Subject: Servo axes for our packaging machines

Hello,

Our machines have up to a dozen servo axes, and the inverters no longer fit in the cabinet. We want an integrated servo motor drive: motor, position sensor, holding brake and inverter in one unit on the machine. We need 3,000 a year for at least five years, at a making cost of 700 euros or less.

Each gives 3.9 Nm continuously at 4,500 rpm (about 1.8 kW) and 15 Nm for a second, from our 750 V DC line and 24 V. It bolts to a 300 mm square steel plate, in air up to 40 °C. The shaft carries 600 N sideways at the middle of its end and 120 N along it, either way, for 20,000 hours. Without power it must hold 8 Nm. At power-up it must know its angle within the turn, in steps of 0.01° or finer.

Mounting is IEC 60072 FF115: 100 mm square, 95 j6 pilot, four M8 on 115 mm. The shaft end is 19 k6 x 40, with a 6 mm key and an M6 centre thread. With cables unplugged, a unit may be 110 mm wide, 195 mm high and 280 mm long behind its mounting face, and weigh 8.5 kg.

Our 15-pole hybrid cable runs from unit to unit and carries up to 20 A, two safe-stop channels and Ethernet. Its plug fits a cross-shaped socket of 24 x 39 mm and has a 3 mm stud on each side; fitters must secure it without tools. Two M12 sockets take triggers. Hot axes get our clip-on fan, which slides on from the rear on two 3 mm rails, 77 mm apart.

We need IP65 with plugs on, and insulation to IEC 61800-5-1. The electronics must be exchangeable on site without opening the motor.

We assume the usual drive builder's works: machining, presswork, sheet metal, moulding, winding, board assembly and painting, with foundries, forges, extruders, gear cutters and catalogue suppliers nearby.

Regards

# The design

## What the shaft and the line ask for

- Power: 3.9 Nm x 471 rad/s = 1,840 W.
- The front bearing's middle lies 19 mm behind the mounting face and the rear one's 194 mm. With 600 N acting 20 mm in front of the face, the front bearing takes 600 x 214/175 = 734 N and the rear one 134 N.
- The flange, pilot, shaft end and cable plug are given. The free choices are what lies behind the flange and where the inverter goes.

## Where the inverter goes, and other layout choices

| Question | Chosen | Alternative | Why it loses |
|---|---|---|---|
| Inverter | On top of the motor | Behind it | The motor is 240 mm long. A box of 79 x 200 x 45 mm, recast to 100 mm square, adds 71 mm: 311 against 280 |
| Bearing that locates the rotor | Rear | Front | Housing and shaft grow apart by 11e-6 x 170 x 60 K = 0.11 mm, nearly half of the brake's 0.25 mm gap |
| Winding | Twelve tooth coils, ten poles | Distributed | Its longer end turns add copper loss but no torque |
| Motor body | Extruded tube, cast ends | One long casting | 1° of draft over 172 mm leaves 3 mm a side to bore away |
| End pieces and inverter box | Die-cast | Milled from solid | Tools spread over 15,000 sets; milling each from a block works against the 700 euros |

The motor has the flange's 100 mm section. Channels along its corners let a driver reach the M8 bolts from behind.

## Torque without a gearbox

The rotor is 49.4 mm over its magnets and 60 mm long. Rated torque asks for 3.9 / (2π x 0.0247² x 0.06) = 17 kPa of shear in the gap, and the peak for 65 kPa. The first is moderate for a motor without a fan; the second lasts a second and needs a test for saturation. With an estimated 1.1 Nm/A, the peak takes 13.6 A, or about 15 A with some saturation, from a 25 A power module.

Ten NdFeB magnets are glued on flats and banded with glass fibre. Each weighs 15 g and pulls with 0.015 x 471² x 0.023 = 77 N at full speed, or 0.11 MPa on its glue. The gap is 0.8 mm to the magnets and 0.6 mm to the band.

The stator is shrunk into the housing with 0.1 mm of interference. At 100 K above assembly temperature, 11e-6 x 90 x 100 = 0.1 mm of that is gone. Two 3 mm pins therefore run in a notch of the stack and carry the torque; a third guides the stack in.

## Bearings, brake and encoder

A 6205 floats in the flange. A wave spring pushes it rearward with 175 N, more than the 120 N of thrust, so the rotor never crosses its play. Its life is (14,800/761)³ million turns, or 27,000 h at 4,500 rpm. The rear bearing takes up to 175 + 120 = 295 N of thrust. A 6203 would just last 20,000 h with the shaft level, but only about 18,000 h with the shaft pointing up, where the 1.6 kg rotor adds 16 N. It is therefore a 6303, recessed into shield and brake: (13,600/615)³, or about 40,000 h level and 36,000 h pointing up.

The brake is a bought 9 Nm permanent-magnet unit, closed without power. Its back clamps the rear bearing's outer ring. The inductive encoder gives 19 bits a turn, or 0.0007°, and is centred by a bore in line with that bearing's seat.

## Cable sockets and safe stop

One moulded block forms both hybrid sockets. Each has four power blades, an earth blade 2 mm taller, so that earth makes first, and ten signal pins. Bus and earth contacts stand at the back and all that may be touched at the front. The boards' tracks must keep 8 mm between the bus and touchable circuits, and 4 mm to earth.

A stainless lever on each socket swings 45° by hand and hooks both studs of the plug. A soft rim under the plug gives as the studs pass the hooks' noses, then keeps them seated.

The two stop channels cut the supplies of the upper and lower gate drivers, and either one closes the brake.

## Getting leads and heat across the joint

Phase leads rise through one passage in the housing, signal leads through another. Both pass the plugs with their leads on. The plugs float in a carrier on the housing, and two dowels enter the tray before the plugs meet, so the inverter plugs on as it is set down.

The tray's milled foot is 57 mm wide. The housing's top is flat over 62.2 mm between its rounded edges, so the 3 mm gasket round the foot bears on 2.6 mm each side. The power module is screwed to the tray above this foot; heat then leaves through the housing and flange. Grooves 3.5 mm high in the tray's sides take the fan's rails.

## Pieces and how they are made

| Piece | Material | Process | What it asks of the shape |
|---|---|---|---|
| Motor housing | 6063-T6 | Extruded, sawn, bored, milled | One section throughout |
| Flange, shield, cover, tray, lid, socket frames | A380 | Die-cast, then machined | Draft, cored thick places, stock on seats |
| Shaft | C45 | Turned, seal track hardened, ground | Stepped diameters |
| Stator sheets, 171 | M270-35A | Stamped | Closed rings |
| Rotor sheets, 60 | DC01 | Stamped | Flats with locating ribs |
| Balancing rings | 6061-T6 | Turned from tube | Plain ring |
| Tooth caps, socket block | PBT-GF30, PA6-GF30 | Moulded | Draft |
| Levers, blades | 304, brass C260 | Stamped; levers then bent | Constant thickness |
| Plug carrier | 304 | Laser-cut | Flat |
| Flat gaskets | Silicone | Die-cut | Constant thickness |
| Boards | FR4 | Etched, placed, soldered | Plugs between boards |

Bearings, seals, brake, encoder, magnets, power module, capacitors, M12 parts, plugs and screws are bought. At 3,000 a year, developing a brake or encoder would not serve the cost aim.

## Building it without denting a bearing

The front bearing (52 mm) and the brake (66 mm) lie on opposite sides of the 51 mm stator bore, so that bearing goes on once the rotor is in the stator. With 0.010 mm of interference it needs about 0.15 x 18.8 MPa x π x 25 x 15 = 3.3 kN. The rear bearing should see no more than about 3.3 kN of thrust at rest, half its static rating, which leaves no margin. So the rotor, with brake, rear bearing and shield, stands on its shaft's tail on an anvil. The housing with its stator comes down over it, and the press force runs through the shaft alone.

Flange, encoder and cover follow, then the motor's plugs, the tested inverter and the lid with its sockets. The shaft seal is then pressed in from the front, before key and caps.

For service, take out the two M12 shells and six lid screws, lift the lid, and reach the four tray screws through holes in the power board. The motor's own joints stay closed; only its two lead passages are uncovered.

## Check against the brief

| Target | Verdict |
|---|---|
| 3.9 Nm at 4,500 rpm in 40 °C air | Missed by a little: an estimated 165 W of loss brings the module's seat to about 90 °C against a limit of 85, so the controller trims the output. The fan is the remedy, but its effect isn't worked out: its air flow has to come from the buyer |
| 15 Nm for a second | To be tested |
| 750 V and 24 V supply | Met: module 1200 V, capacitors, fuse and plugs 1000 V; 24 V takes 1.2 A through 3 A contacts |
| 600 N, 120 N, 20,000 h | Met for fatigue: front bearing 27,000 h; rear bearing, under constant rearward thrust, about 40,000 h with the shaft level and 36,000 h with it pointing up. Grease life near 90 °C has to be worked out before release and may call for a high-temperature grease |
| Hold 8 Nm | 9 Nm by rating, but not shown hot: the supplier must confirm 8 Nm at working temperature, or the brake must grow |
| Angle steps of 0.01° | Met, 0.0007°, absolute from power-up |
| 110 x 195 x 280 mm | Met: 100 wide; 167 high over the port caps, about 175 with a lever shut; 254 behind the face |
| 8.5 kg | Met by estimate, 6.8 to 7.3 kg |
| FF115 flange and shaft end | Met: 100 mm square, 95 mm pilot, 9 mm holes on 115 mm; shaft end 19 x 40, 6 mm key, M6 |
| Hybrid plug, secured without tools | Outline met, 24 x 39 mm, with a hand lever for the 3 mm studs; the contacts' places are still to be checked against the buyer's plug drawing |
| 20 A passed on | To be tested: blade tails of 2.08 x 1 mm carry 9.6 A/mm² |
| Safe stop, Ethernet | To be tested once the boards' circuits are laid out; the network branch isn't in the model yet |
| Two M12 trigger sockets | Met: two 4-pole sockets, each with 24 V, 0 V and an input |
| Clip-on fan | Met: 3.5 mm grooves, 76 mm between their floors |
| IP65 | To be tested: lip seal, O-rings and gaskets at the joints; the three stator pins pass through the housing's wall and seal by their press fit alone, so sealant must be added |
| IEC 61800-5-1 | To be tested: spacings of 8 and 4 mm are set for the boards' tracks |
| Electronics exchanged on site | Met |
| 700 euros | Not costed: all prices and working times must still be summed; served by castings, the extrusion, stamped sheets and bought units |

One more weak spot stays open: stall current cannot be held for long without the fan or a larger plate. The winding's and the module's temperature sensors lower it. The buyer must say which axes hold a load at standstill, and whether those get the fan.

design.py (build123d, millimetres) builds the pieces and their assembly, and ends with product, the parts list, where each made piece names the folder of its shop programs. Its other words: bodies: what moves as one, the first standing still; joins: how the copies of a body hold; joints: a tree, each at 0 in the pose drawn; holds_by: the pair that keeps a setting, or hand, or load; stops: copies that meet at the end of a range; cables: drawn only; order: each copy with the way it comes from, and how far; show: about six seconds of the product at work; stands: false if it is held, hung or bolted down; mounted: what a wall, door or bench holds; carries: the load of its use; yearly: how many are made in a year; spec: the ratings, loads, sizes and flows of such a product; drives: what moves each axis. Part 1 of 3:

FILE: design.py
"""Integrated servo drive: a ten-pole servo motor with brake and encoder, and its inverter on top."""

import functools
import math

from build123d import *


# ---- Motor outside. Motor pieces are built along z, which points rearward; y is up. ----
FRAME = 100
AXIS_HEIGHT = FRAME / 2
CHANNEL_WALL, CHANNEL_R, RIDGE_R = 32.3, 8.3, 1.2  # corner channels for the M8 mounting bolts
CAST_CHANNEL_WALL = 33.3  # in the castings; on the flange it leaves a wall beside the tie screws
MOUNT_PCD, MOUNT_D = 115, 9  # IEC 60072 FF115
PILOT_D, PILOT_H, PILOT_RELIEF_W, PILOT_RELIEF_D = 95, 3, 1.2, 94.4  # IEC 60072 FF115, j6
TIE_NEAR, TIE_FAR = 29.2, 45.2  # the eight tie screws
STOCK, LEAD_IN = 0.5, 0.5  # left on castings where they are machined; chamfer of bores and spigots
CORE_DRAFT, LEAD_CORES = 3, {3: (3, 7), 4: (3.9, 10.5)}  # mouth and depth of the cast leads for M3 and M4 holes
CLEAR = {3: 3.4, 4: 4.5, 5: 5.5}
TAP_DRILL = {3: 2.5, 4: 3.3, 5: 4.2, 6: 5}
PITCH = {3: 0.5, 4: 0.7, 5: 0.8, 6: 1}

FLANGE_L, EAR_T, EAR_R, FLANGE_INSET = 18, 10, 9, 0.3
BOLT_SEAT_D, FLANGE_CHANNEL_R = 16.6, 3  # an ISO 7089 M8 washer lies flat on the back of each ear
EAR_CORE_AT, EAR_CORE_W, EAR_CORE_ARC, EAR_CORE_DEPTH = 6.9, 2.2, 100, 5  # a curved core under the washer's inner side
RECESS_D, RECESS_FLOOR, RECESS_SLOPE = 82, 1.5, 0.5
NOTCH_W, NOTCH_DEPTH, NOTCH_STEP_W, NOTCH_STEP_DEPTH = 9, 5, 1.2, 7
FLANGE_WEB, FLANGE_POCKET_D, FLANGE_HUB_D, FLANGE_HUB_END = 4.5, 82.6, 58.6, 27.5
RIB_T, RIB_TOP, RIBS = 3, 15, 8
FLANGE_WEDGE, FLANGE_WEDGE_FLOOR, FLANGE_CORE = [(4, 48, 1.4), (24, 39.4, 1.4), (24, 48, 1.4)], 6, (28.2, 39.2)
SEAL_TRACK_D, SEAL_D, SEAL_W, SEAL_PRESS = 24, 35, 7, 0.2  # DIN 3760, 24 x 35 x 7
SEAL_RIM_W, SEAL_RIM_STEP = 1.5, 0.4
LIP_GRIP = 0.4
FRONT_BEARING, FRONT_BEARING_AT = (25, 52, 15, 33.6), 11.5  # 6205: bore, outside, width, inner ring; it floats in the flange
SPRING_OD, SPRING_ID, SPRING_T, SPRING_WAVES, SPRING_FREE, SPRING_ROOM = 51, 43, 0.7, 3, 3.6, 2  # 175 N rearward as fitted, more than the rated thrust
SPRING_PRELOAD = 0.3  # the part of its travel that is drawn

SEAT_D, SPIGOT_PLAY, SPIGOT_L, SPIGOT_BORE = 90, 0.1, 6, 82
RING_BORE, RING_CORD, RING_GROOVE_D, RING_GROOVE_W = 86.5, 2, 86.8, 2.65

HOUSING_L = 172
HOUSING_BORE, REAR_SEAT_L = 87, 7
FRONT_TIE_THREAD, REAR_TIE_THREAD = 13.5, 11.5  # the rear holes end short of the tray's
SHIELD_AT, SHIELD_T = FLANGE_L + HOUSING_L, 7
SHIELD_WEB, SHIELD_HUB_D, SHIELD_HUB_END, SHIELD_EYE_D = 4, 52, 18, 34  # the eye is bored with the bearing's seat and centres the encoder
REAR_BEARING, REAR_BEARING_PROUD = (17, 47, 14, 26.5), 3  # 6303; it locates the rotor and centres the brake's magnet
CLAMP_GAP = 0.2  # left between magnet and shield, so that the brake's screws clamp the bearing's outer ring
BRAKE_BOSS_W, BRAKE_BOSS_END = 9, 14  # four bosses on the shield's hub take those screws' pull straight to the bearing's shoulder
LEAD_SLOT_L, LEAD_SLOT_W, LEAD_SLOT_AT = 15, 7, 36.3  # the encoder lead passes the shield with its plug on
BUSH_GRIP, BUSH_RIM, BUSH_SLIT, LEAD_GRIP = 0.3, 1.5, 0.7, 0.1

COVER_AT, COVER_L, COVER_DRAFT, SCALLOP_R = SHIELD_AT + SHIELD_T, 43, 0.8, 5.4
COVER_WALL, COVER_LUG, BEVEL_L, COVER_END_W = 3, 5, 11, 66
COVER_WEDGE, COVER_WEDGE_DEPTH = [(12.6, 47.8, 2.8), (31.2, 35.7, 2.5), (31.2, 47.8, 2.5)], 36

# ---- Shaft and rotor ----
SHAFT_END_D, SHAFT_END_L, END_TAP, END_THREAD = 19, 40, 6, 16  # IEC 60072 19 k6 x 40, DIN 332 M6
KEY_W, KEY_L, KEY_AT, CORE_KEY_L = 6, 32, -20, 56  # DIN 6885 A
KEYWAY_W, KEYWAY_DEPTH, KEY_PLAY = 5.97, 3.5, 0.3  # P9 in the shaft, and the room over a key's back
COLLAR_D, CORE_D, WAIST_D, HUB_SEAT_D = 31, 24, 23, 22
NUT_D, NUT_FACE_D, NUT_L, NUT_SLOT, NUT_PITCH = 28, 24, 5, (4, 2), 1  # DIN 981 KM3, M17 x 1
NUT_RELIEF_D, NUT_RELIEF_W = 15.4, 2
TAPER_D, TAPER_L, TAPER_SLOPE, TAPER_THREAD = 9.25, 12, 0.1, 10  # encoder taper 1:10
BEARING_PRESS, CORE_PRESS, BALANCE_PRESS, HUB_PLAY = 0.01, 0.06, 0.07, 0.02
STATOR_PRESS = 0.1  # the housing is shrunk on warm
STACK_AT, STACK_L, STATOR_SHEET, ROTOR_SHEET = 45, 60, 0.35, 1
POLES, MAGNET_W, MAGNET_T, MAGNET_D, BAND_T = 10, 12, 3, 49.4, 0.2
POLE_RIB_H, ROTOR_HOLE_D, ROTOR_HOLE_PCD = 0.8, 5, 34
BALANCE_D, BALANCE_T = 45, 3
CAP_D, CAP_L, CAP_END, CAP_RIDGE_W, CAP_RIDGE_TOP, CAP_VENT_D, CAP_VENT_AT = 21.6, 41.5, -44, 9, 14, 1.2, 7.5
CAP_WALL, CAP_STOP_D, CAP_GRIP = 1.3, 12, 0.3

# ---- Stator ----
TEETH, STATOR_BORE, TOOTH_W, SHOE_TOP, YOKE_FLAT = 12, 51, 7, 27.2, 39.5
SLOT_OPENING, SLOT_THROAT, WEDGE_AT = 2.2, 3, 25.9  # the slot's mouth is a dovetail for its wedge
PEG_D, PEG_L, PEG_AT = 2.5, 2, 41.3
STATOR_PINS, STATOR_PIN_L, STATOR_PIN_TIP = (29, 60, 90), 6, 43.7  # from below; the first guides the stack from the bore's mouth, the others carry its torque when the housing is hot
STATOR_NOTCH_W, STATOR_NOTCH_FLOOR = 3.1, 43.5
LINER_T, LINER_OVERLAP, COIL_T, NEEDLE_LANE, WIRE_D = 0.25, 3, 5.5, 2, 1
SADDLE_H, CHEEK_H, CHEEK_T, INNER_CHEEK_W, OUTER_CHEEK_W, OUTER_CHEEK_T = 4.5, 13.5, 1.4, 11, 17, 3
POST_D, POST_L, POST_AT, TAIL_AT = 2, 2.5, 40.7, (7, 36)
THERMISTOR, THERMISTOR_AT = (5, 2.5, 1.5), 32.5
SLEEVE_T, SLEEVE_L = 0.5, 7  # reinforced insulation between the winding and the sensor's circuit
BOARD_T = 1.6
LINK_OD, LINK_ID, POST_HOLE_D, PHASE_PAD_R, PHASE_HOLE_D = 86, 53, 2.4, 29.5, 1.9
LINK_NOTCH_W, LINK_NOTCH_AT, LINK_NOTCH_ANGLE = 3, 41, 180 / TEETH  # in the ring's rim, between two teeth: the thermistor's leads pass here, outside the rotor's way in

# ---- Brake and encoder ----
BRAKE_D, BRAKE_L, BRAKE_BORE, BRAKE_PCD, BRAKE_GAP = 66, 28, 24, 58, 0.25
ARMATURE_T, BRAKE_HUB_D, BRAKE_HUB_L, BRAKE_KEY_L = 4, 34, 20, 14
SET_SCREW_L, SET_SCREW_AT, SET_SCREW_ANGLES = 6, 6, (120, 240)  # they lock the hub while a feeler lies in the brake's gap
ENCODER_D, ENCODER_L, ENCODER_PCD, ENCODER_EAR_W, ENCODER_EAR_T, ENCODER_HUB_D, ENCODER_SEAT = 50, 24, 58, 7, 3, 14, 15
ENCODER_PILOT_L, ENCODER_PILOT_PLAY, ENCODER_AIR = 2, 0.02, 0.5
ENCODER_SOCKET_AT, ENCODER_SOCKET_ANGLE = 18, 19

# ---- Inverter. Its pieces are built from the middle of the tray's front edge, on the motor's top. ----
BOX_AT, BOX_W, BOX_L, BOX_R = 54, 79, 200, 6.5
BOX_WALL, FLOOR_H, DECK_T = 4.3, 3.5, 3
FOOT_W, FOOT_FROM, FOOT_TO, FOOT_H = 57, 8, 131, 0.8
KNEE_H, KNEE_ANGLE, TRAY_H, SEAM_H = 11, 10, 17.4, 1.6
KNEE_LANDS, KNEE_LAND_H = [(23, 20), (61, 18), (93, 14)], 1.2  # y and length of the places where the upright wall runs on below the knee
GUIDE_FROM, GUIDE_H, GUIDE_W, GUIDE_DEPTH, GUIDE_RUNOUT_R = 133, 12.5, 3.5, 1.5, 10
CATCH_AT, CATCH_D, CATCH_DEPTH = 124, 3, 0.8
GASKET_W, LID_GASKET_T, THIN_GASKET_T = 3, 2, 1
LID_SCREWS = [(31, 15.5), (32.5, 94), (33, 187)]
LID_BOSS_D, LID_THREAD, WASHER_D, WASHER_T = 9, 10, 7.5, 0.5
FOOT_SCREWS, FOOT_THREAD = [(25, 45), (25, 121)], 7.6
DOWELS, DOWEL_D, DOWEL_L, DOWEL_HOLE, DOWEL_FIT = [(23, 86), (-23, 22)], 3, 14, 5.5, 0.02  # they enter the tray before the motor's plugs meet
LID_PINS, LID_PIN_D, LID_PIN_L, LID_PIN_IN, LID_PIN_PLAY = [(23, 6.5), (-20, 193.5)], 4, 24, 7, 0.1  # they enter the lid before any of its plugs meet
PHASE_AT, SIGNAL_X, SIGNAL_PLUGS = (-7, 85), 13.5, {"Thermistor": (4, 97), "Brake": (6, 106), "Encoder": (8, 117)}  # the motor's plugs, with poles and y
PASSAGES = [(PHASE_AT, 29, 10, 0), ((SIGNAL_X, 108), 34, 8, 90)]  # middle, length, width and angle; each passes its plugs with their leads on
CARRIER, CARRIER_T, CARRIER_R = [(-22, 81), (17, 81), (17, 125.5), (2.5, 125.5), (2.5, 98), (-22, 98)], 1.5, 1.5
CARRIER_SCREWS, CARRIER_PLAY, PLUG_GROOVE, PLUG_FLOAT = [(-15, 94), (6, 94), (6, 121)], 1.2, 1, 0.25
POWER_LEAD_D, EARTH_LEAD_D, ENCODER_LEAD_D, BRAKE_LEAD_D, THERMISTOR_LEAD_D = 2.4, 2.6, 3.2, 2.4, 1.1  # the encoder's lead has eight cores and the brake's two
POST_X, POST_YS, BOARD_POST_D, BOARD_THREAD = 29, (30, 76, 132, 174), 7, 7
PLUG_POST, EARTH_POST = (POST_X, 108), (-28.5, 108)  # they carry the board beside its plugs, and the second earths the tray
MODULE_AT, MODULE_W, MODULE_L, MODULE_H, MODULE_HOLES, MODULE_EAR_T = 43, 33, 64, 12, 56, 3.5

DECK_H, REAR_DECK_H, PORT_DECK_H, LID_DRAFT, LID_EDGE_R = 40, 47, 52.7, 1.5, 1.2
STEP_AT, CHEEK_AT, CHEEK_X, CHEEK_SLOPE = 77.5, 62.1, 34.7, 0.5
EDGE_NOTCH_X, EDGE_NOTCH_Y, EDGE_NOTCH_L, EDGE_NOTCH_DEPTH = 35.3, 19, 13, 2
NOTCH_FLOOR, LID_NOTCH_W, WELL_FLOOR, WELL_D = 38.7, 11, 43.7, 8.2
DIMPLE_AT, DIMPLE_D, DIMPLE_DEPTH = (28, 179), 3.5, 1.2
PANEL_FROM, PANEL_TO, PANEL_TOP = 110, 178, 45
PORT_DECK = [(-33, 118.5), (-18.5, 118.5), (-14.5, 131.5), (33, 131.5), (33, 169.5), (-33, 169.5)]
PORT_DECK_R, PORT_DECK_DRAFT = 6, 15
PORT_X, PORT_Y, PORT_D, PORT_HEX_D, PORT_HEX_H, PORT_H, PORT_CAP_D, PORT_CAP_H = 9.8, 155, 13, 14.2, 3, 9.5, 13.6, 4.6
PORT_THREAD, PORT_CARRIER_D, PORT_CAP_THREAD = 12, 8.1, 5.5  # IEC 61076-2-101 M12 x 1 socket
PORT_SHANK_D, PORT_SHANK_L, PORT_PITCH, PORT_PLAY, PORT_BOSS_D, PORT_CORE_D = 10, 6, 0.75, 0.1, 15, 8.6
PORT_RING_CORD, PORT_RING_SEAT_D, PORT_RING_DEPTH, PORT_PIN_AT = 1, 12.4, 0.8, 1.8
LAMP_X, LAMP_YS, PIPE_D, PIPE_L, PIPE_HOLE_D = -23, (130, 137, 144), 3, 14, 3.1
EARTH_Y, EARTH_H, EARTH_FOOT_W, EARTH_TOP_W, EARTH_L, STUD_L, STUD_IN = 6.5, 46, 19.4, 12.6, 13, 22, 7
STUD_BOSS_H = 34
BOND_AT, BOND_H, BOND_BOSS_D, BOND_THREAD = (15, 117), 30.5, 11, 8  # the lid's inner earth screw
TONGUE_SCREW, TONGUE_BOSS_D = (8, 98), 8.6  # it holds the connector board beside the bus plug
LUG_AT = (27.5, 83)
LUG_D, LUG_BOTTOM, LUG_PILOT = 6.5, 28, 2.3  # the socket block's screw lugs

SOCKET_X, SOCKET_Y, SOCKET_TOP = 20, 54, 58.4
SOCKET_W, SOCKET_BODY_L, NOSE_W, SOCKET_L, SOCKET_WALL, SOCKET_PLAY = 24, 25, 9.4, 39.4, 1.2, 0.3
SOCKET_SCREW, FRAME_THREAD = (9.7, 17.5), 5.8
LAND_D, LAND_HOLE_D = 5.2, 5.4  # lands round the screws bear on the lid and set the seals' squeeze
FRAME_W, FRAME_L, FRAME_R, FRAME_H, FRAME_PAD_H, FRAME_RIM = 29, 44.6, 4.5, 10.3, 9, 2.2
PLUG_SEAL_H = 2.3  # the frame's rim is soft, about 100 N/mm; a latched plug squeezes it by 0.55
BLOCK_W, BLOCK_L, BLOCK_T, BLOCK_SPACER, SEAL_GAP, SEAL_INSET, FRAME_PLAY = 68.4, 51, 2.5, 1.2, 0.8, 0.3, 0.8
BLADE_W, BLADE_T, BLADE_H, BLADE_TAIL_W, BLADE_PRESS, CONTACT_TAIL, PIN_D = 4, 1, 16, 2, 0.08, 7, 1
EARTH_LEADS_BY = 2  # earth makes first and breaks last
# Bus and earth stand at the back of a socket and all that may be touched at its front, with two empty chambers between
BLADES, EARTH_BLADE = {"+24V": (-7.8, -8.9), "0V": (7.8, -8.9), "DC+": (-7.8, 8.9), "DC-": (7.8, 8.9)}, (0, 15.8)
ENABLE_PINS, DATA_PINS, PIN_COLLAR_D = [(x, y) for x in (-1.4, 1.4) for y in (-10.1, -7.7)], [(x, y) for x in (-2.3, 0, 2.3) for y in (-16.9, -14.1)], 1.6

# The lever is built on its bridge: y runs down the bridge and z along the arms. Corners are (y, z, radius).
LEVER_W, LEVER_T, LEVER_BEND_R, LEVER_TILT, LEVER_SWING, BRIDGE_H = 33, 1.5, 1.5, 35, 45, 8.5
LEVER_PIVOT, PIVOT_H = (11.7, 25.4), 45
HOOK_NOSE, HOOK_SEAT = (-1, 27.6, 4), (-2, 24.5, 2)  # the plug's 3 mm stud passes the nose and settles behind it
LEVER_ARM = [(-10, 22.5, 12), (-5, 30, 3), (-1.5, 31, 1), HOOK_NOSE, HOOK_SEAT, (1.4, 22.8, 1.4), (2.7, 25, 1.4), (1.8, 29.5, 5), (4.5, 35.5, 3), (13.5, 29.8, 4), (17.2, 25.5, 4), (14.3, 21.4, 4), (2, 7.7, 5)]
LEVER_SLOT, LEVER_SLOT_W = [(-4.6, 7.2), (-4.3, 18.8)], 2
LEVER_WINDOW = [(-0.8, 8.8, 0.9), (-1.4, 17.8, 0.9), (8.6, 18.8, 0.9)]
THUMB_W, THUMB_TIP_W, THUMB_L, THUMB_ANGLE = 19, 11, 4, 55
PIVOT_HEAD_D, PIVOT_HEAD_H = 5, 0.9
PIVOT_D, PIVOT_SHANK_D, PIVOT_SHANK_L, PIVOT_NECK_L, PIVOT_PLAY, PIVOT_PRESS = 4, 3.5, 2.2, 2.05, 0.2, 0.08  # the shank is knurled
PIVOT_PAD_X, PIVOT_PAD_W = 14.8, 7

PLATE_L, PLATE_W, PLATE_AT, PLATE_UP, LABEL_T, LABEL_R = 95, 26.5, 97.5, 1, 0.2, 1.5
WARNING_W, WARNING_L, WARNING_AT = 34, 25, (2, 111.5)

# ---- Boards and what stands on them ----
BOARD_W, BOARD_HOLE_D, EARTH_HOLE_D, SPACER_H = 67, 3.2, 4.3, 16
CREEPAGE, EARTH_CREEPAGE = 8, 4  # IEC 61800-5-1 at 750 V, on every layer: reinforced to all that may be touched, basic to earth
POWER_FROM, POWER_TO, CONTROL_FROM, BOSS_CLEARANCE = 24, 188, 127, 13
CONNECTOR_FROM, CONNECTOR_TO, TONGUE_W, TONGUE_TO = 28, 79, 47, 108
TAB_FROM, TAB_LEFT, TAB_RIGHT = 17, 14, 25.5  # power board and connector board both reach forward to the link plug
POWER_PITCH, POWER_HEADER, BUS_AT = 7.62, (22.9, 8.6, 9), (-12, 98)
SIGNAL_PITCH, SIGNAL_DEPTH, SIGNAL_HEADER_H, PLUG_WALL = 2, 6.5, 6, 0.8
ENCODER_SOCKET_H, ENCODER_PLUG_H, ENCODER_ENTRY = 3.5, 7, 5
LINK_POLES, LINK_PLUG_AT, STACK_HEADER_POLES, STACK_HEADER_AT = 12, (21.5, 25), 40, (20.5, 159)
DRIVER_HOLE_D, SCREW_WAY_D = 6.4, 7.6  # over the module's rear screw, and over the four screws that hold the inverter on the motor
CAPACITOR, CAPACITOR_X, CAPACITOR_YS, CAPACITOR_PINS, PAD_W, PAD_T = (24, 32, 12), -9, (122, 158), 27.5, 18, 2.5
FUSE_D, FUSE_L, FUSE_AT, FUSE_PINS = 6.35, 32, (-1.2, 122), 36
MODULE_POWER_PINS = [(-13, -16 + 8 * k) for k in range(5)]
MODULE_SIGNAL_PINS = [(x, -12.7 + 2.54 * k) for k in range(11) for x in (11, 13.54)][:18]
EARTH_PAD_AT, TERMINAL_T, TERMINAL_L = (BOND_AT[0], 82), 0.8, 12

# ---- Sizes that follow from the above ----
STACK_END = STACK_AT + STACK_L
STATOR_SHEETS, ROTOR_SHEETS = round(STACK_L / STATOR_SHEET), round(STACK_L / ROTOR_SHEET)
STATOR_L = STATOR_SHEETS * STATOR_SHEET
STATOR_AT = STACK_END - STATOR_L
TAIL_END = SHIELD_AT + SHIELD_HUB_END - 1
SEAL_AT, SPRING_AT = RECESS_FLOOR, FRONT_BEARING_AT - SPRING_ROOM
JOURNAL_AT = SHIELD_AT - REAR_BEARING_PROUD
NUT_AT = JOURNAL_AT + REAR_BEARING[2]
NUT_RELIEF_AT = NUT_AT - NUT_RELIEF_W / 2
BRAKE_AT = SHIELD_AT - CLAMP_GAP - BRAKE_L
BRAKE_HUB_AT = BRAKE_AT - BRAKE_GAP - BRAKE_HUB_L
BRAKE_KEY_AT = BRAKE_HUB_AT + BRAKE_HUB_L / 2
BALANCE_BORE = CORE_D + CORE_PRESS - BALANCE_PRESS
POLE_FLAT = MAGNET_D / 2 - MAGNET_T
LINK_AT = STACK_END + CHEEK_H
COIL_END = STACK_END + SADDLE_H + COIL_T
LID_PIN_HOLE = LID_PIN_L - LID_PIN_IN + 0.5
FRAME_LEDGE = FRAME_H - PLUG_SEAL_H
PORT_BOSS_H = PORT_DECK_H - PORT_SHANK_L
STUD_THREAD = STUD_IN + 1.2
LID_SEATS = (DECK_H, NOTCH_FLOOR, WELL_FLOOR)
MODULE_SEAT = TRAY_H - MODULE_H
POWER_TOP = TRAY_H + BOARD_T
CONTROL_H = POWER_TOP + SPACER_H
CONTROL_TOP = CONTROL_H + BOARD_T
BLOCK_TOP = DECK_H - DECK_T - SEAL_GAP
CONNECTOR_TOP = BLOCK_TOP - BLOCK_T - BLOCK_SPACER
CONNECTOR_H = CONNECTOR_TOP - BOARD_T
BASE = (Align.CENTER, Align.CENTER, Align.MIN)
HANG = (Align.CENTER, Align.CENTER, Align.MAX)


def both_sides(*points):
    return [(side * x, y) for x, y in points for side in (1, -1)]


def four_ways(x, y):
    return both_sides((x, y), (x, -y))


def polar(radius, degrees):
    return radius * math.cos(math.radians(degrees)), radius * math.sin(math.radians(degrees))


def tan(degrees):
    return math.tan(math.radians(degrees))


def at_sockets(points):
    return [(side * SOCKET_X + x, SOCKET_Y + y) for side in (1, -1) for x, y in points]


def pin_grid(poles):
    return [((k // 2 - (poles / 2 - 1) / 2) * SIGNAL_PITCH, (k % 2 - 0.5) * SIGNAL_PITCH) for k in range(poles)]


def pin_rows(poles, at):
    """The pins of a header that lies along y: row by row from the front, the right one first."""
    return [(at[0] - y, at[1] + x) for x, y in pin_grid(poles)]


def power_pins(x=0, y=0):
    return [(x + k * POWER_PITCH, y) for k in (-1, 0, 1)]


SIDE_TIES, UPRIGHT_TIES = four_ways(TIE_FAR, TIE_NEAR), four_ways(TIE_NEAR, TIE_FAR)
TIES = SIDE_TIES + UPRIGHT_TIES
MOUNTS = [polar(MOUNT_PCD / 2, 45 + 90 * k) for k in range(4)]
BRAKE_SCREWS = [polar(BRAKE_PCD / 2, 45 + 90 * k) for k in range(4)]
ENCODER_SCREWS = both_sides((ENCODER_PCD / 2, 0))
POSTS = both_sides(*[(POST_X, y) for y in POST_YS])
MODULE_SCREWS = [(0, MODULE_AT + side * MODULE_HOLES / 2) for side in (1, -1)]
SOCKET_SCREWS = at_sockets(four_ways(*SOCKET_SCREW))
PHASE_PADS = [(-x, math.sqrt(PHASE_PAD_R**2 - x * x)) for x, _ in power_pins(*PHASE_AT)]
PORTS = both_sides((PORT_X, PORT_Y))
PORT_PINS = [(u * PORT_PIN_AT, v * PORT_PIN_AT) for u, v in ((1, 1), (1, -1), (-1, -1), (-1, 1))]  # pins 1 to 4 of an A-coded socket, clockwise on its mating face
ALL_BLADES, PINS = [*BLADES.values(), EARTH_BLADE], ENABLE_PINS + DATA_PINS


# ---- Sketches and features that several pieces share ----
def level(z):
    return Plane.XY.offset(z)


def half_section(*points):
    """A closed outline of (radius, z), to be revolved about z."""
    with BuildSketch(Plane.XZ) as sketch:
        Polygon(*points, align=None)
    return sketch.sketch


def plate(width, length, radius, z=0, at=(0, 0)):
    with BuildSketch(level(z)) as sketch:
        with Locations(at):
            RectangleRounded(width, length, radius)
    return sketch.sketch


def discs(diameter, places, z=0):
    with BuildSketch(level(z)) as sketch:
        with Locations(*places):
            Circle(diameter / 2)
    return sketch.sketch


def rounded(corners, plane=Plane.XY):
    """An outline of (x, y) or (x, y, radius) corners."""
    with BuildSketch(plane) as sketch:
        Polygon(*[c[:2] for c in corners], align=None)
        for corner in corners:
            if len(corner) > 2:
                fillet(sketch.vertices().sort_by_distance((*corner[:2], 0))[0], corner[2])
    return sketch.sketch


def drafted(sketch, height, angle, mode=Mode.ADD):
    """Extrudes along z, up or down by the sign of height, narrowing by the draft angle."""
    neutral = Plane(sketch.faces()[0].center(), z_dir=(0, 0, math.copysign(1, height)))
    prisms = [Solid.extrude(face, (0, 0, height)) for face in sketch.faces()]
    add([prism.draft([f for f in prism.faces() if abs(f.normal_at().Z) < 0.5], neutral, angle) for prism in prisms], mode=mode)


def bores(diameter, places, z0, z1):
    extrude(discs(diameter, places, z0), z1 - z0, mode=Mode.SUBTRACT)


def cored(size, places, z, way, depth=None):
    """Tapered leads, cast where a hole is drilled into a boss."""
    mouth, usual = LEAD_CORES[size]
    drafted(discs(mouth, places, z), way * (depth or usual), CORE_DRAFT, Mode.SUBTRACT)


def drill_depth(size, thread):
    return thread + 2 * PITCH[size]


def tapped(size, thread, mouths):
    """Blind tapped holes along -z of each mouth: the thread, then the tap drill with its point."""
    drill, deep = TAP_DRILL[size] / 2, drill_depth(size, thread)
    with BuildPart() as hole:
        revolve(half_section((0, 0), (size / 2, 0), (size / 2, -thread), (drill, -thread), (drill, -deep), (0, -deep - drill * tan(20))), Axis.Z)
    with Locations(*mouths):
        add(hole.part, mode=Mode.SUBTRACT)


def facing_up(places, z):
    return [Pos(x, y, z) for x, y in places]


def facing_down(places, z):
    return [Location((x, y, z), (180, 0, 0)) for x, y in places]


# ---- Motor housing ----
def motor_section(z, wall=CHANNEL_WALL, inset=0, corner=None):
    """The square section with its four corner channels."""
    with BuildSketch(level(z)) as sketch:
        Rectangle(FRAME - 2 * inset, FRAME - 2 * inset)
        with Locations(*four_ways(wall + FRAME / 4, wall + FRAME / 4)):
            RectangleRounded(FRAME / 2, FRAME / 2, corner or CHANNEL_R - (wall - CHANNEL_WALL), mode=Mode.SUBTRACT)
        fillet([v for v in sketch.vertices() if max(abs(v.X), abs(v.Y)) > FRAME / 2 - inset - 0.01], RIDGE_R)
    return sketch.sketch


def corner_turn(edges, vertex):
    """The sine of the angle between the two edges that meet at a vertex."""
    point = Vector(vertex)
    a, b = [e.tangent_at(t) for e in edges for t in (0, 1) if (e.position_at(t) - point).length < 1e-6]
    return a.cross(b).length


def spigot_profile(face, way):
    """(radius, z) of a turned spigot with its O-ring groove, from the joint face to its end."""
    r, root, start = (SEAT_D - SPIGOT_PLAY) / 2, RING_GROOVE_D / 2, (SPIGOT_L - RING_GROOVE_W) / 2
    steps = [(r, 0), (r, start), (root, start), (root, start + RING_GROOVE_W), (r, start + RING_GROOVE_W), (r, SPIGOT_L - LEAD_IN), (r - LEAD_IN, SPIGOT_L)]
    return [(radius, face + way * z) for radius, z in steps]


def turn_spigot(face, way):
    end, inner = face + way * SPIGOT_L, SPIGOT_BORE / 2 - 2
    revolve(half_section((FRAME, face), *spigot_profile(face, way), (inner, end), (inner, end + 2 * way), (FRAME, end + 2 * way)), Axis.Z, mode=Mode.SUBTRACT)


def cast_spigot(face, way):
    """The spigot as cast, with stock and draft."""
    r, end = SEAT_D / 2 + STOCK, face + way * (SPIGOT_L + STOCK)
    revolve(half_section((0, face), (r + 0.25, face), (r, end), (0, end)), Axis.Z)


def wedge_pockets(corners, z, turns):
    """Pockets that core out the thick places between the round seat and the square outside."""
    with BuildSketch(level(z)) as sketch:
        with PolarLocations(0, turns):
            add(rounded(corners))
        mirror(about=Plane.YZ)
    return sketch.sketch


def screw_notches():
    """The pockets of the eight tie screws, open to the flange's sides."""
    with BuildPart() as notch:
        with BuildSketch(level(-PILOT_H)) as slot:
            with Locations((TIE_FAR + NOTCH_W, TIE_NEAR)):
                SlotCenterToCenter(2 * NOTCH_W, NOTCH_W + 0.4)
        drafted(slot.sketch, PILOT_H + NOTCH_DEPTH, 3)
        drafted(plate(NOTCH_W, NOTCH_W - 0.6, 0.5, NOTCH_DEPTH, (FRAME / 2 - NOTCH_STEP_W + NOTCH_W / 2, TIE_NEAR)), NOTCH_STEP_DEPTH - NOTCH_DEPTH, 5)
        mirror(about=Plane.XZ)
    with PolarLocations(0, 4):
        add(notch.part, mode=Mode.SUBTRACT)


@functools.cache
def flange_casting():
    pilot, recess, hub = PILOT_D / 2 + STOCK, RECESS_D / 2, FLANGE_HUB_D / 2
    with BuildPart() as pocket:
        revolve(half_section((hub + 0.9, FLANGE_WEB), (FLANGE_POCKET_D / 2, FLANGE_WEB), (FLANGE_POCKET_D / 2 + 0.9, FLANGE_HUB_END + STOCK), (hub, FLANGE_HUB_END + STOCK)).rotate(Axis.Z, 180 / RIBS), Axis.Z)
        fillet(pocket.edges().group_by(Axis.Z)[0], 1)
        with BuildSketch(level(FLANGE_WEB - 1)) as ribs:
            with PolarLocations((hub + SPIGOT_BORE / 2) / 2, RIBS, 180 / RIBS):
                Rectangle(SPIGOT_BORE / 2 - hub + 5, RIB_T + 1)
        drafted(ribs.sketch, RIB_TOP - FLANGE_WEB + 1, 3, Mode.SUBTRACT)
    with BuildPart() as flange:
        drafted(plate(FRAME, FRAME, EAR_R, EAR_T), -EAR_T - STOCK, 1.5)
        drafted(motor_section(EAR_T, CAST_CHANNEL_WALL, FLANGE_INSET, FLANGE_CHANNEL_R), FLANGE_L + STOCK - EAR_T, 1.8)
        screw_notches()
        revolve(half_section((0, -STOCK), (pilot + 0.2, -STOCK), (pilot, -PILOT_H - STOCK), (0, -PILOT_H - STOCK)), Axis.Z)
        revolve(half_section((0, RECESS_FLOOR), (recess - RECESS_SLOPE, RECESS_FLOOR), (recess, -PILOT_H - STOCK), (0, -PILOT_H - STOCK)), Axis.Z, mode=Mode.SUBTRACT)
        cast_spigot(FLANGE_L + STOCK, 1)
        with Locations((0, 0, FLANGE_L)):
            Cylinder(hub + 2, FLANGE_HUB_END + STOCK - FLANGE_L, align=BASE)
        add(pocket.part, mode=Mode.SUBTRACT)
        drafted(wedge_pockets(FLANGE_WEDGE, FLANGE_L + STOCK, 4), FLANGE_WEDGE_FLOOR - FLANGE_L - STOCK, CORE_DRAFT, Mode.SUBTRACT)
        cored(4, TIES, FLANGE_L + STOCK, -1)
        cored(4, four_ways(*FLANGE_CORE) + four_ways(*FLANGE_CORE[::-1]), FLANGE_L + STOCK, -1, FLANGE_L + STOCK - FLANGE_WEDGE_FLOOR)
        seat, seal, shoulder = FRONT_BEARING[1] / 2 - STOCK, SEAL_D / 2 - STOCK, SPRING_AT + STOCK
        revolve(half_section((0, RECESS_FLOOR), (seal - 0.5, RECESS_FLOOR), (seal, shoulder), (seat - 0.7, shoulder), (seat, FLANGE_HUB_END + STOCK), (0, FLANGE_HUB_END + STOCK)), Axis.Z, mode=Mode.SUBTRACT)
        with Locations(*facing_up(MOUNTS, EAR_T)):
            Cone(BOLT_SEAT_D / 2, BOLT_SEAT_D / 2 + FLANGE_L * tan(1.8), FLANGE_L, align=BASE, mode=Mode.SUBTRACT)
        with BuildSketch(level(EAR_T)) as cores:
            with PolarLocations(MOUNT_PCD / 2, len(MOUNTS), 45):
                SlotArc(Edge.make_circle(EAR_CORE_AT, start_angle=180 - EAR_CORE_ARC / 2, end_angle=180 + EAR_CORE_ARC / 2), EAR_CORE_W)
        drafted(cores.sketch, -EAR_CORE_DEPTH, 5, Mode.SUBTRACT)
        drafted(discs(MOUNT_D - 2 * STOCK, MOUNTS, EAR_T), -EAR_T - STOCK, 3, Mode.SUBTRACT)
    return flange.part


def flange_bore():
    """(radius, z) of the bearing's and the seal's seats, from the rear; the wave spring lies on the step between them."""
    seat, seal = FRONT_BEARING[1] / 2, SEAL_D / 2
    return [(seat + LEAD_IN, FLANGE_HUB_END), (seat, FLANGE_HUB_END - LEAD_IN), (seat, SPRING_AT), (seal, SPRING_AT), (seal, RECESS_FLOOR + LEAD_IN), (seal + LEAD_IN, RECESS_FLOOR)]


def pilot_profile():
    """(radius, z) of the pilot, from its lead-in to the relief at its root."""
    pilot, relief = PILOT_D / 2, PILOT_RELIEF_D / 2
    return [(pilot - LEAD_IN, -PILOT_H), (pilot, LEAD_IN - PILOT_H), (pilot, -PILOT_RELIEF_W), (relief, -PILOT_RELIEF_W / 2), (relief, 0)]


def make_front_flange():
    with BuildPart() as flange:
        add(flange_casting())
        revolve(half_section(*pilot_profile(), (FRAME, 0), (FRAME, -2 * PILOT_H), (0, -2 * PILOT_H), (0, -PILOT_H)), Axis.Z, mode=Mode.SUBTRACT)
        turn_spigot(FLANGE_L, 1)
        revolve(half_section((0, FLANGE_HUB_END + 1), (FLANGE_HUB_D, FLANGE_HUB_END + 1), (FLANGE_HUB_D, FLANGE_HUB_END), *flange_bore(), (0, RECESS_FLOOR)), Axis.Z, mode=Mode.SUBTRACT)
        bores(MOUNT_D, MOUNTS, -1, EAR_T)
        bores(CLEAR[4], TIES, 0, FLANGE_L)
    return flange.part


def on_motor_top(x, y):
    """A place of the inverter's, on the housing's top face and in the housing's coordinates."""
    return Plane((-x, FRAME / 2, BOX_AT + y - FLANGE_L), x_dir=(1, 0, 0), z_dir=(0, 1, 0))


def housing_bore():
    """(radius, z) of the stator's seat and of the rear shield's."""
    seat, raw, shoulder = SEAT_D / 2, HOUSING_BORE / 2, STACK_END - FLANGE_L
    return [(seat + LEAD_IN, 0), (seat, 2 * LEAD_IN), (seat, shoulder), (raw, shoulder), (raw, HOUSING_L - REAR_SEAT_L), (seat, HOUSING_L - REAR_SEAT_L), (seat, HOUSING_L - 2 * LEAD_IN), (seat + LEAD_IN, HOUSING_L)]


def make_motor_housing():
    with BuildPart() as housing:
        extrude(motor_section(0), HOUSING_L)
        revolve(half_section((0, 0), *housing_bore(), (0, HOUSING_L)), Axis.Z, mode=Mode.SUBTRACT)
        tapped(4, FRONT_TIE_THREAD, facing_down(TIES, 0))
        tapped(4, REAR_TIE_THREAD, facing_up(TIES, HOUSING_L))
        tapped(4, FOOT_THREAD, [on_motor_top(*p).location for p in both_sides(*FOOT_SCREWS)])
        with Locations(*[on_motor_top(*p).location for p in DOWELS]):
            Cylinder((DOWEL_D - DOWEL_FIT) / 2, DOWEL_HOLE, align=HANG, mode=Mode.SUBTRACT)
        with Locations(*[Location((0, -FRAME / 2, z - FLANGE_L), (90, 0, 0)) for z in STATOR_PINS]):
            Cylinder((DOWEL_D - DOWEL_FIT) / 2, STATOR_PIN_L, align=HANG, mode=Mode.SUBTRACT)
        with Locations(*[on_motor_top(*p).location for p in CARRIER_SCREWS]):
            Cylinder(3 / 2, FRAME / 4, align=HANG, mode=Mode.SUBTRACT)
        for middle, length, width, angle in PASSAGES:
            with BuildSketch(on_motor_top(*middle)):
                SlotOverall(length, width, rotation=angle)
            extrude(amount=-FRAME / 4, mode=Mode.SUBTRACT)
    return housing.part


@functools.cache
def shield_casting():
    ring, hub, top = SPIGOT_BORE / 2, SHIELD_HUB_D / 2, SHIELD_HUB_END + STOCK
    with BuildPart() as shield:
        drafted(motor_section(-STOCK, CAST_CHANNEL_WALL), SHIELD_T + 2 * STOCK, 1.8)
        cast_spigot(-STOCK, -1)
        cast_spigot(SHIELD_T + STOCK, 1)
        drafted(discs(SPIGOT_BORE + 0.6, [(0, 0)], -SPIGOT_L - 2 * STOCK), SPIGOT_L + STOCK, 4, Mode.SUBTRACT)
        drafted(discs(SPIGOT_BORE + 0.6, [(0, 0)], SHIELD_T + SPIGOT_L + 2 * STOCK), SHIELD_WEB - SHIELD_T - SPIGOT_L - 2 * STOCK, 3.2, Mode.SUBTRACT)
        # The hub, with two bosses for the encoder's screws and four lower ones for the brake's
        for span, width, angles, end in ((ENCODER_PCD, ENCODER_EAR_W + 1.4, (0,), top), (BRAKE_PCD, BRAKE_BOSS_W, (45, -45), BRAKE_BOSS_END)):
            with BuildSketch(level(SHIELD_WEB)) as boss:
                Circle(hub + 0.7)
                for angle in angles:
                    SlotCenterToCenter(span, width, rotation=angle)
                fillet([v for v in boss.vertices() if abs(Vector(v).length - hub - 0.7) < 0.01 and abs(v.Y) > 1], 1.5)
            drafted(boss.sketch, end - SHIELD_WEB, 2.6)
        fillet([e for e in shield.edges() if abs(e.center().Z - SHIELD_WEB) < 0.01 and e.bounding_box().size.Z < 0.01], 0.6)
        seat, eye, floor = REAR_BEARING[1] / 2 - STOCK, SHIELD_EYE_D / 2, NUT_AT - SHIELD_AT - STOCK
        revolve(half_section((0, -STOCK), (seat, -STOCK), (seat - 0.7, floor), (eye - STOCK, floor), (eye - 2 * STOCK, top), (0, top)), Axis.Z, mode=Mode.SUBTRACT)
        cored(4, BRAKE_SCREWS, BRAKE_BOSS_END, -1)
    return shield.part


def shield_bore():
    """(radius, z) of the locating bearing's seat and of the encoder's, from the front."""
    seat, eye, floor = REAR_BEARING[1] / 2, SHIELD_EYE_D / 2, NUT_AT - SHIELD_AT
    return [(seat + LEAD_IN, 0), (seat, LEAD_IN), (seat, floor), (eye, floor), (eye, SHIELD_HUB_END - LEAD_IN), (eye + LEAD_IN, SHIELD_HUB_END)]


def make_rear_shield():
    with BuildPart() as shield:
        add(shield_casting())
        turn_spigot(0, -1)
        turn_spigot(SHIELD_T, 1)
        bores(SPIGOT_BORE + 1, [(0, 0)], -SPIGOT_L, 0)
        revolve(half_section((0, 0), *shield_bore(), (FRAME, SHIELD_HUB_END), (FRAME, SHIELD_HUB_END + 1), (0, SHIELD_HUB_END + 1)), Axis.Z, mode=Mode.SUBTRACT)
        bores(CLEAR[4], TIES + BRAKE_SCREWS, 0, BRAKE_BOSS_END)
        bores(SCREW_WAY_D, BRAKE_SCREWS, BRAKE_BOSS_END, SHIELD_HUB_END + 1)  # room for the screws' heads in the hub's flank
        with BuildSketch():
            with Locations(turned((0, LEAD_SLOT_AT), ENCODER_SOCKET_ANGLE)):
                SlotOverall(LEAD_SLOT_L, LEAD_SLOT_W, rotation=ENCODER_SOCKET_ANGLE)
        extrude(amount=SHIELD_T, mode=Mode.SUBTRACT)
        tapped(3, BOARD_THREAD, facing_up(ENCODER_SCREWS, SHIELD_HUB_END))
    return shield.part


def cover_end(inset):
    """All that lies in front of the cover's bevelled end, or of a wall's thickness inside it."""
    spread = (FRAME - COVER_END_W) / BEVEL_L
    end_w = COVER_END_W - 2 * inset * (math.hypot(1, spread / 2) - spread / 2)
    with BuildPart() as end:
        for z, width in ((-2, end_w + spread * COVER_L / 2), (COVER_L / 2 - inset, end_w + spread * COVER_L / 2), (COVER_L - inset, end_w)):
            with BuildSketch(level(z)):
                with Locations((0, FRAME / 2)):
                    SlotCenterToCenter(FRAME, width, rotation=90)
        loft(ruled=True)
    return end.part


@functools.cache
def cover_casting():
    with BuildPart() as room:
        drafted(discs(SEAT_D - 2 * STOCK, [(0, 0)], -STOCK), COVER_L, 1.6)
        add(cover_end(COVER_WALL), mode=Mode.INTERSECT)
    with BuildPart() as cover:
        drafted(motor_section(-STOCK, CAST_CHANNEL_WALL), COVER_L + STOCK, COVER_DRAFT)
        # Scallops round the heads of the shield's screws and of the cover's two lower ones
        for places, floor in ((SIDE_TIES, -1), (UPRIGHT_TIES[2:], COVER_LUG)):
            for x, y in places:
                far = FRAME / 4 - SCALLOP_R
                drafted(plate(FRAME / 2, FRAME / 2, SCALLOP_R, COVER_L, (x + math.copysign(far, x), y + math.copysign(far, y))), floor - COVER_L, COVER_DRAFT, Mode.SUBTRACT)
        add(cover_end(0), mode=Mode.INTERSECT)
        add(room.part, mode=Mode.SUBTRACT)
        drafted(wedge_pockets(COVER_WEDGE, -STOCK, 1), COVER_WEDGE_DEPTH, 1.8, Mode.SUBTRACT)
    return cover.part


def make_encoder_cover():
    seat = SEAT_D / 2
    with BuildPart() as cover:
        add(cover_casting())
        revolve(half_section((0, -1), (FRAME, -1), (FRAME, 0), (seat + LEAD_IN, 0), (seat, LEAD_IN), (seat, REAR_SEAT_L), (0, REAR_SEAT_L)), Axis.Z, mode=Mode.SUBTRACT)
        bores(CLEAR[4], UPRIGHT_TIES, 0, COVER_L)
    return cover.part


# ---- Rotor ----
def shaft_steps():
    """Each diameter of the shaft and where it ends, from the front. A hub stops on the first step, level with the flange's face."""
    return [(SHAFT_END_D, 0), (SEAL_TRACK_D, SPRING_AT + 1), (FRONT_BEARING[0] + BEARING_PRESS, FRONT_BEARING_AT + FRONT_BEARING[2]), (COLLAR_D, STACK_AT - BALANCE_T),
            (CORE_D + CORE_PRESS, STACK_END + BALANCE_T + 2), (WAIST_D, math.floor(BRAKE_HUB_AT) - 1), (HUB_SEAT_D - HUB_PLAY, JOURNAL_AT), (REAR_BEARING[0] + BEARING_PRESS, NUT_RELIEF_AT),
            (NUT_RELIEF_D, NUT_RELIEF_AT + NUT_RELIEF_W), (REAR_BEARING[0], TAIL_END)]


def shaft_profile(stock=None):
    """(radius, z) along the shaft, with a lead-in on every step. stock: what is left for grinding, by diameter."""
    steps, points = [(0, -SHAFT_END_L), *shaft_steps(), (0, TAIL_END)], []
    for (before, z), (after, _) in zip(steps, steps[1:]):
        way, root = 1 if after > before else -1, max(before, after) / 2 - LEAD_IN
        low, high = (d / 2 + (stock or {}).get(d, 0) for d in sorted((before, after)))
        shoulder = [(low, z)] if low < root - CORE_PRESS else []
        points += (shoulder + [(r, z + way * (r - root)) for r in (root if shoulder else low, high)])[::way]
    return points


KEYWAYS = [(KEY_AT, KEY_L, SHAFT_END_D), (STACK_AT + STACK_L / 2, CORE_KEY_L, CORE_D), (BRAKE_KEY_AT, BRAKE_KEY_L, HUB_SEAT_D)]


def make_shaft():
    with BuildPart() as shaft:
        revolve(half_section(*shaft_profile()), Axis.Z)
        with Locations((0, 0, TAIL_END)):
            Cone((TAPER_D - TAPER_SLOPE * TAPER_L) / 2, TAPER_D / 2, TAPER_L, align=HANG, mode=Mode.SUBTRACT)
        tapped(5, TAPER_THREAD, facing_up([(0, 0)], TAIL_END - TAPER_L))
        tapped(END_TAP, END_THREAD, facing_down([(0, 0)], -SHAFT_END_L))
        for at, length, d in KEYWAYS:
            with BuildSketch(Plane((0, d / 2 - KEYWAY_DEPTH, at), x_dir=(0, 0, 1), z_dir=(0, 1, 0))):
                SlotOverall(length, KEYWAY_W)
            extrude(amount=KEY_W, mode=Mode.SUBTRACT)
    return shaft.part


def make_key(length):
    with BuildPart() as key:
        with BuildSketch(Plane((0, 0, 0), x_dir=(0, 0, 1), z_dir=(0, 1, 0))):
            SlotOverall(length, KEY_W)
        extrude(amount=KEY_W)
    return key.part


POLE_ANGLES = [90 + 360 / POLES * k for k in range(POLES)]


def rotor_outline():
    """Ten flats for the magnets, with a locating rib between each two."""
    half, points = MAGNET_W / 2 + 0.1, []
    for angle in POLE_ANGLES:
        for u, v in ((POLE_FLAT + POLE_RIB_H, -half), (POLE_FLAT, -half), (POLE_FLAT, half), (POLE_FLAT + POLE_RIB_H, half)):
            point = Vector(u, v).rotate(Axis.Z, angle)
            points.append((point.X, point.Y))
    return points


ROTOR_HOLES = [polar(ROTOR_HOLE_PCD / 2, angle) for angle in POLE_ANGLES[1::2]]


def notch_outline(width, y0, y1):
    return [(width / 2, y0), (width / 2, y1), (-width / 2, y1), (-width / 2, y0)]


ROTOR_KEYWAY = notch_outline(KEY_W + 0.05, CORE_D / 2 - KEYWAY_DEPTH, CORE_D / 2 - KEYWAY_DEPTH + KEY_W + KEY_PLAY)


def make_rotor_sheet():
    with BuildPart() as sheet:
        extrude(rounded(rotor_outline()), ROTOR_SHEET)
        bores(CORE_D, [(0, 0)], 0, ROTOR_SHEET)
        extrude(rounded(ROTOR_KEYWAY), ROTOR_SHEET, mode=Mode.SUBTRACT)
        bores(ROTOR_HOLE_D, ROTOR_HOLES, 0, ROTOR_SHEET)
    return sheet.part


def make_magnet():
    with BuildPart() as magnet:
        with BuildSketch():
            Circle(MAGNET_D / 2)
            with Locations((MAGNET_D / 2, 0)):
                Rectangle(2 * MAGNET_T, MAGNET_W, mode=Mode.INTERSECT)
        extrude(amount=STACK_L)
    return magnet.part


def make_rotor_band():
    return make_ring(MAGNET_D + 2 * BAND_T, MAGNET_D, STACK_L)


def make_ring(outside, bore, height):
    with BuildPart() as ring:
        Cylinder(outside / 2, height, align=BASE)
        Hole(bore / 2)
    return ring.part

def make_balancing_ring():
    with BuildPart() as ring:
        add(make_ring(BALANCE_D, BALANCE_BORE, BALANCE_T))
        chamfer(ring.edges().filter_by(GeomType.CIRCLE), LEAD_IN - 0.2)
    return ring.part


def cap_section(diameter, ridge_w, ridge_top, z):
    with BuildSketch(level(z)) as sketch:
        Circle(diameter / 2)
        with Locations((0, ridge_top / 2)):
            RectangleRounded(ridge_w, ridge_top, 0.8)
    return sketch.sketch


def make_shaft_cap():
    """Shipping cap over shaft end and key; it grips at its closed end and stops on a ring."""
    stop = -SHAFT_END_L - CAP_END
    flare = 2 * (CAP_L - stop) * tan(0.5)
    with BuildPart() as cap:
        drafted(cap_section(CAP_D + flare, CAP_RIDGE_W + flare, CAP_RIDGE_TOP + flare / 2, CAP_L), -CAP_L, 0.5)
        drafted(cap_section(SHAFT_END_D - CAP_GRIP + flare, CAP_RIDGE_W - 2 * CAP_WALL + flare, CAP_RIDGE_TOP - CAP_WALL + flare / 2, CAP_L), CAP_WALL - CAP_L, 0.5, Mode.SUBTRACT)
        ring = CAP_STOP_D / 2
        revolve(half_section((ring - CAP_WALL, CAP_WALL), (ring, CAP_WALL), (ring - 0.1, stop), (ring - CAP_WALL + 0.1, stop)), Axis.Z)
        bores(CAP_VENT_D, [(0, CAP_VENT_AT)], 0, CAP_WALL)
    return cap.part


# ---- Stator. A tooth points along +y. ----
def turned(point, degrees):
    point = Vector(*point).rotate(Axis.Z, degrees)
    return point.X, point.Y


def beside_middle(y, distance):
    """The point at y that lies so far from the slot's middle line."""
    half = 180 / TEETH
    return y * tan(half) - distance / math.cos(math.radians(half)), y


def slot_wall(inset=0):
    """One side of a slot, from the top of the tooth's shoe to the slot's middle line at the yoke."""
    return [(TOOTH_W / 2 + inset, SHOE_TOP + inset), (TOOTH_W / 2 + inset, YOKE_FLAT - inset), beside_middle(YOKE_FLAT - inset, 0)]


def dovetail():
    """One side of the slot's mouth, from its narrow part to the top of the tooth's shoe."""
    return [turned((-SLOT_OPENING / 2, WEDGE_AT), -180 / TEETH), beside_middle(SHOE_TOP, SLOT_THROAT / 2)]


def other_side(points):
    """The same points on the next tooth's side of the slot."""
    return [turned((-x, y), -360 / TEETH) for x, y in reversed(points)]


def slot_outline():
    wall = [beside_middle(SHOE_TOP - 4, SLOT_OPENING / 2), *dovetail(), *slot_wall()]
    return wall + other_side(wall[:-1])


TOOTH_ANGLES = [360 / TEETH * k for k in range(TEETH)]
PEGS = [turned((0, PEG_AT), a) for a in TOOTH_ANGLES]
STATOR_NOTCH = notch_outline(STATOR_NOTCH_W, STATOR_NOTCH_FLOOR, SEAT_D / 2 + 0.5)


def make_stator_sheet():
    with BuildPart() as sheet:
        with BuildSketch():
            Circle((SEAT_D + STATOR_PRESS) / 2)
            Circle(STATOR_BORE / 2, mode=Mode.SUBTRACT)
            with PolarLocations(0, TEETH):
                Polygon(*reversed(slot_outline()), align=None, mode=Mode.SUBTRACT)
            with Locations(*PEGS):
                Circle(PEG_D / 2, mode=Mode.SUBTRACT)
            Polygon(*STATOR_NOTCH, align=None, mode=Mode.SUBTRACT)
        extrude(amount=STATOR_SHEET)
    return sheet.part


def make_slot_liner():
    """Lines the slot, and after winding is folded up over each coil's free side, where it also parts the phases."""
    lane, tip = NEEDLE_LANE / 2, YOKE_FLAT - 2 * LINER_T
    outer = [beside_middle(tip, lane - LINER_T), beside_middle(SHOE_TOP, lane - LINER_T), *slot_wall()]
    inner = [beside_middle(tip, lane), beside_middle(SHOE_TOP + LINER_T, lane), *slot_wall(LINER_T)]
    with BuildPart() as liner:
        extrude(rounded(outer + other_side(outer[:-1]) + (inner + other_side(inner[:-1]))[::-1]), STATOR_L + 2 * LINER_OVERLAP, dir=(0, 0, 1))
    return liner.part


def make_slot_wedge():
    """Shuts the slot's mouth, and bears on the liner's folds."""
    with BuildPart() as wedge:
        extrude(rounded([*dovetail(), beside_middle(SHOE_TOP, 0), *other_side(dovetail())]), STATOR_L, dir=(0, 0, 1))
    return wedge.part


def make_tooth_cap():
    """Carries the end turns over the tooth's edge, between two cheeks; the slot liners lap over its sides."""
    inner, outer, half = SHOE_TOP, YOKE_FLAT, TOOTH_W / 2
    with BuildPart() as cap:
        drafted(plate(INNER_CHEEK_W, CHEEK_T, 0.3, 0, (0, inner - CHEEK_T / 2)), CHEEK_H, 0.6)
        drafted(plate(OUTER_CHEEK_W, OUTER_CHEEK_T, 0.5, 0, (0, outer + OUTER_CHEEK_T / 2)), CHEEK_H, 0.6)
        extrude(rounded([(-half, 0), (half, 0), (half - 0.05, SADDLE_H, 1.5), (0.05 - half, SADDLE_H, 1.5)], Plane.XZ.offset(-inner + CHEEK_T / 2)), -(outer - inner + CHEEK_T))
        extrude(discs(PEG_D - 0.1, [(0, PEG_AT)]), -PEG_L)
        extrude(discs(POST_D, [(0, POST_AT)], CHEEK_H), POST_L)
    return cap.part


def make_coil():
    """48 turns on one tooth, with the two ends that rise to the link ring."""
    inner, outer, half = SHOE_TOP + LINER_T, YOKE_FLAT - LINER_T, TOOTH_W / 2 + LINER_T
    with BuildPart() as coil:
        for y in (inner, outer):
            wide = beside_middle(y, NEEDLE_LANE / 2)[0]
            with BuildSketch(Plane.XZ.offset(-y)):
                RectangleRounded(2 * wide, STATOR_L + 2 * (SADDLE_H + COIL_T), wide - half + 1)
        loft()
        with BuildSketch(Plane.XZ):
            RectangleRounded(2 * half, STATOR_L + 2 * SADDLE_H, 1.4)
        extrude(amount=-YOKE_FLAT, mode=Mode.SUBTRACT)
        extrude(discs(WIRE_D, both_sides(TAIL_AT), STATOR_L / 2), CHEEK_H + POST_L)
    return coil.part


LINK_POSTS = [turned((0, POST_AT), a) for a in TOOTH_ANGLES]
COIL_ENDS = [turned(p, a) for a in TOOTH_ANGLES for p in both_sides(TAIL_AT)]


def make_link_ring():
    with BuildPart() as ring:
        add(make_ring(LINK_OD, LINK_ID, BOARD_T))
        bores(POST_HOLE_D, LINK_POSTS, 0, BOARD_T)
        bores(WIRE_D + 0.2, COIL_ENDS, 0, BOARD_T)
        bores(PHASE_HOLE_D, PHASE_PADS, 0, BOARD_T)
        with BuildSketch():
            SlotCenterPoint(turned((0, LINK_OD / 2), LINK_NOTCH_ANGLE), turned((0, LINK_NOTCH_AT), LINK_NOTCH_ANGLE), LINK_NOTCH_W)
        extrude(amount=BOARD_T, mode=Mode.SUBTRACT)
    return ring.part


def make_thermistor():
    with BuildPart() as bead:
        Box(*THERMISTOR, align=BASE)
    return bead.part


def make_sensor_sleeve():
    """Shut at one end; at the other it runs on over the lead."""
    length, width, height = THERMISTOR
    with BuildPart() as sleeve:
        Box(SLEEVE_L, width + 2 * SLEEVE_T, height + 2 * SLEEVE_T, align=BASE)
        fillet(sleeve.edges().filter_by(Axis.X), SLEEVE_T)
        with Locations((length / 2, 0, SLEEVE_T)):
            Box(SLEEVE_L, width, height, align=(Align.MAX, Align.CENTER, Align.MIN), mode=Mode.SUBTRACT)
    return sleeve.part


# ---- Bought units of the motor ----
def make_bearing_inner(bore, outside, width, race):
    return make_ring(race, bore, width)


def make_bearing_outer(bore, outside, width, race):
    with BuildPart() as ring:
        add(make_ring(outside, race + 0.6, width))
        chamfer(ring.edges().filter_by(GeomType.CIRCLE).sort_by(SortBy.RADIUS)[-2:], 0.3)
    return ring.part


def make_lock_nut():
    bore, face, rim, (slot_w, slot_depth) = REAR_BEARING[0] / 2, NUT_FACE_D / 2, NUT_D / 2, NUT_SLOT
    with BuildPart() as nut:
        revolve(half_section((bore, 0), (face, 0), (rim, (rim - face) * tan(30)), (rim, NUT_L), (bore, NUT_L)), Axis.Z)
        with PolarLocations(rim, 4):
            Box(2 * slot_depth, slot_w, NUT_L, align=BASE, mode=Mode.SUBTRACT)
    return nut.part


def make_wave_spring():
    rise = SPRING_ROOM + SPRING_PRELOAD - SPRING_T
    waves = [Edge.make_spline([Vector(*polar(d / 2, a), rise * (1 + math.cos(math.radians(SPRING_WAVES * a))) / 2) for a in range(0, 360, 15)], periodic=True) for d in (SPRING_ID, SPRING_OD)]
    with BuildPart() as spring:
        add(Solid.extrude(Face.make_surface_from_curves(*waves), (0, 0, SPRING_T)))
    return spring.part


def make_shaft_seal():
    out, lip = (SEAL_D + SEAL_PRESS) / 2, SEAL_TRACK_D / 2
    with BuildPart() as seal:
        revolve(half_section((lip + 0.6, 0), (out - SEAL_RIM_W, 0), (out - SEAL_RIM_W, SEAL_RIM_STEP), (out, SEAL_RIM_STEP), (out, SEAL_W - 0.5), (out - 0.5, SEAL_W), (out - 1.5, SEAL_W), (out - 1.5, 2),
                             (lip + 2.5, 2), (lip + 2.5, SEAL_W - 1), (lip + 0.8, SEAL_W - 1), (lip - LIP_GRIP / 2, SEAL_W - 2), (lip - LIP_GRIP / 2, SEAL_W - 2.5), (lip + 0.6, 2)), Axis.Z)
    return seal.part


def make_o_ring(bore, cord):
    with BuildPart() as ring:
        Torus((bore + cord) / 2, cord / 2)
    return ring.part
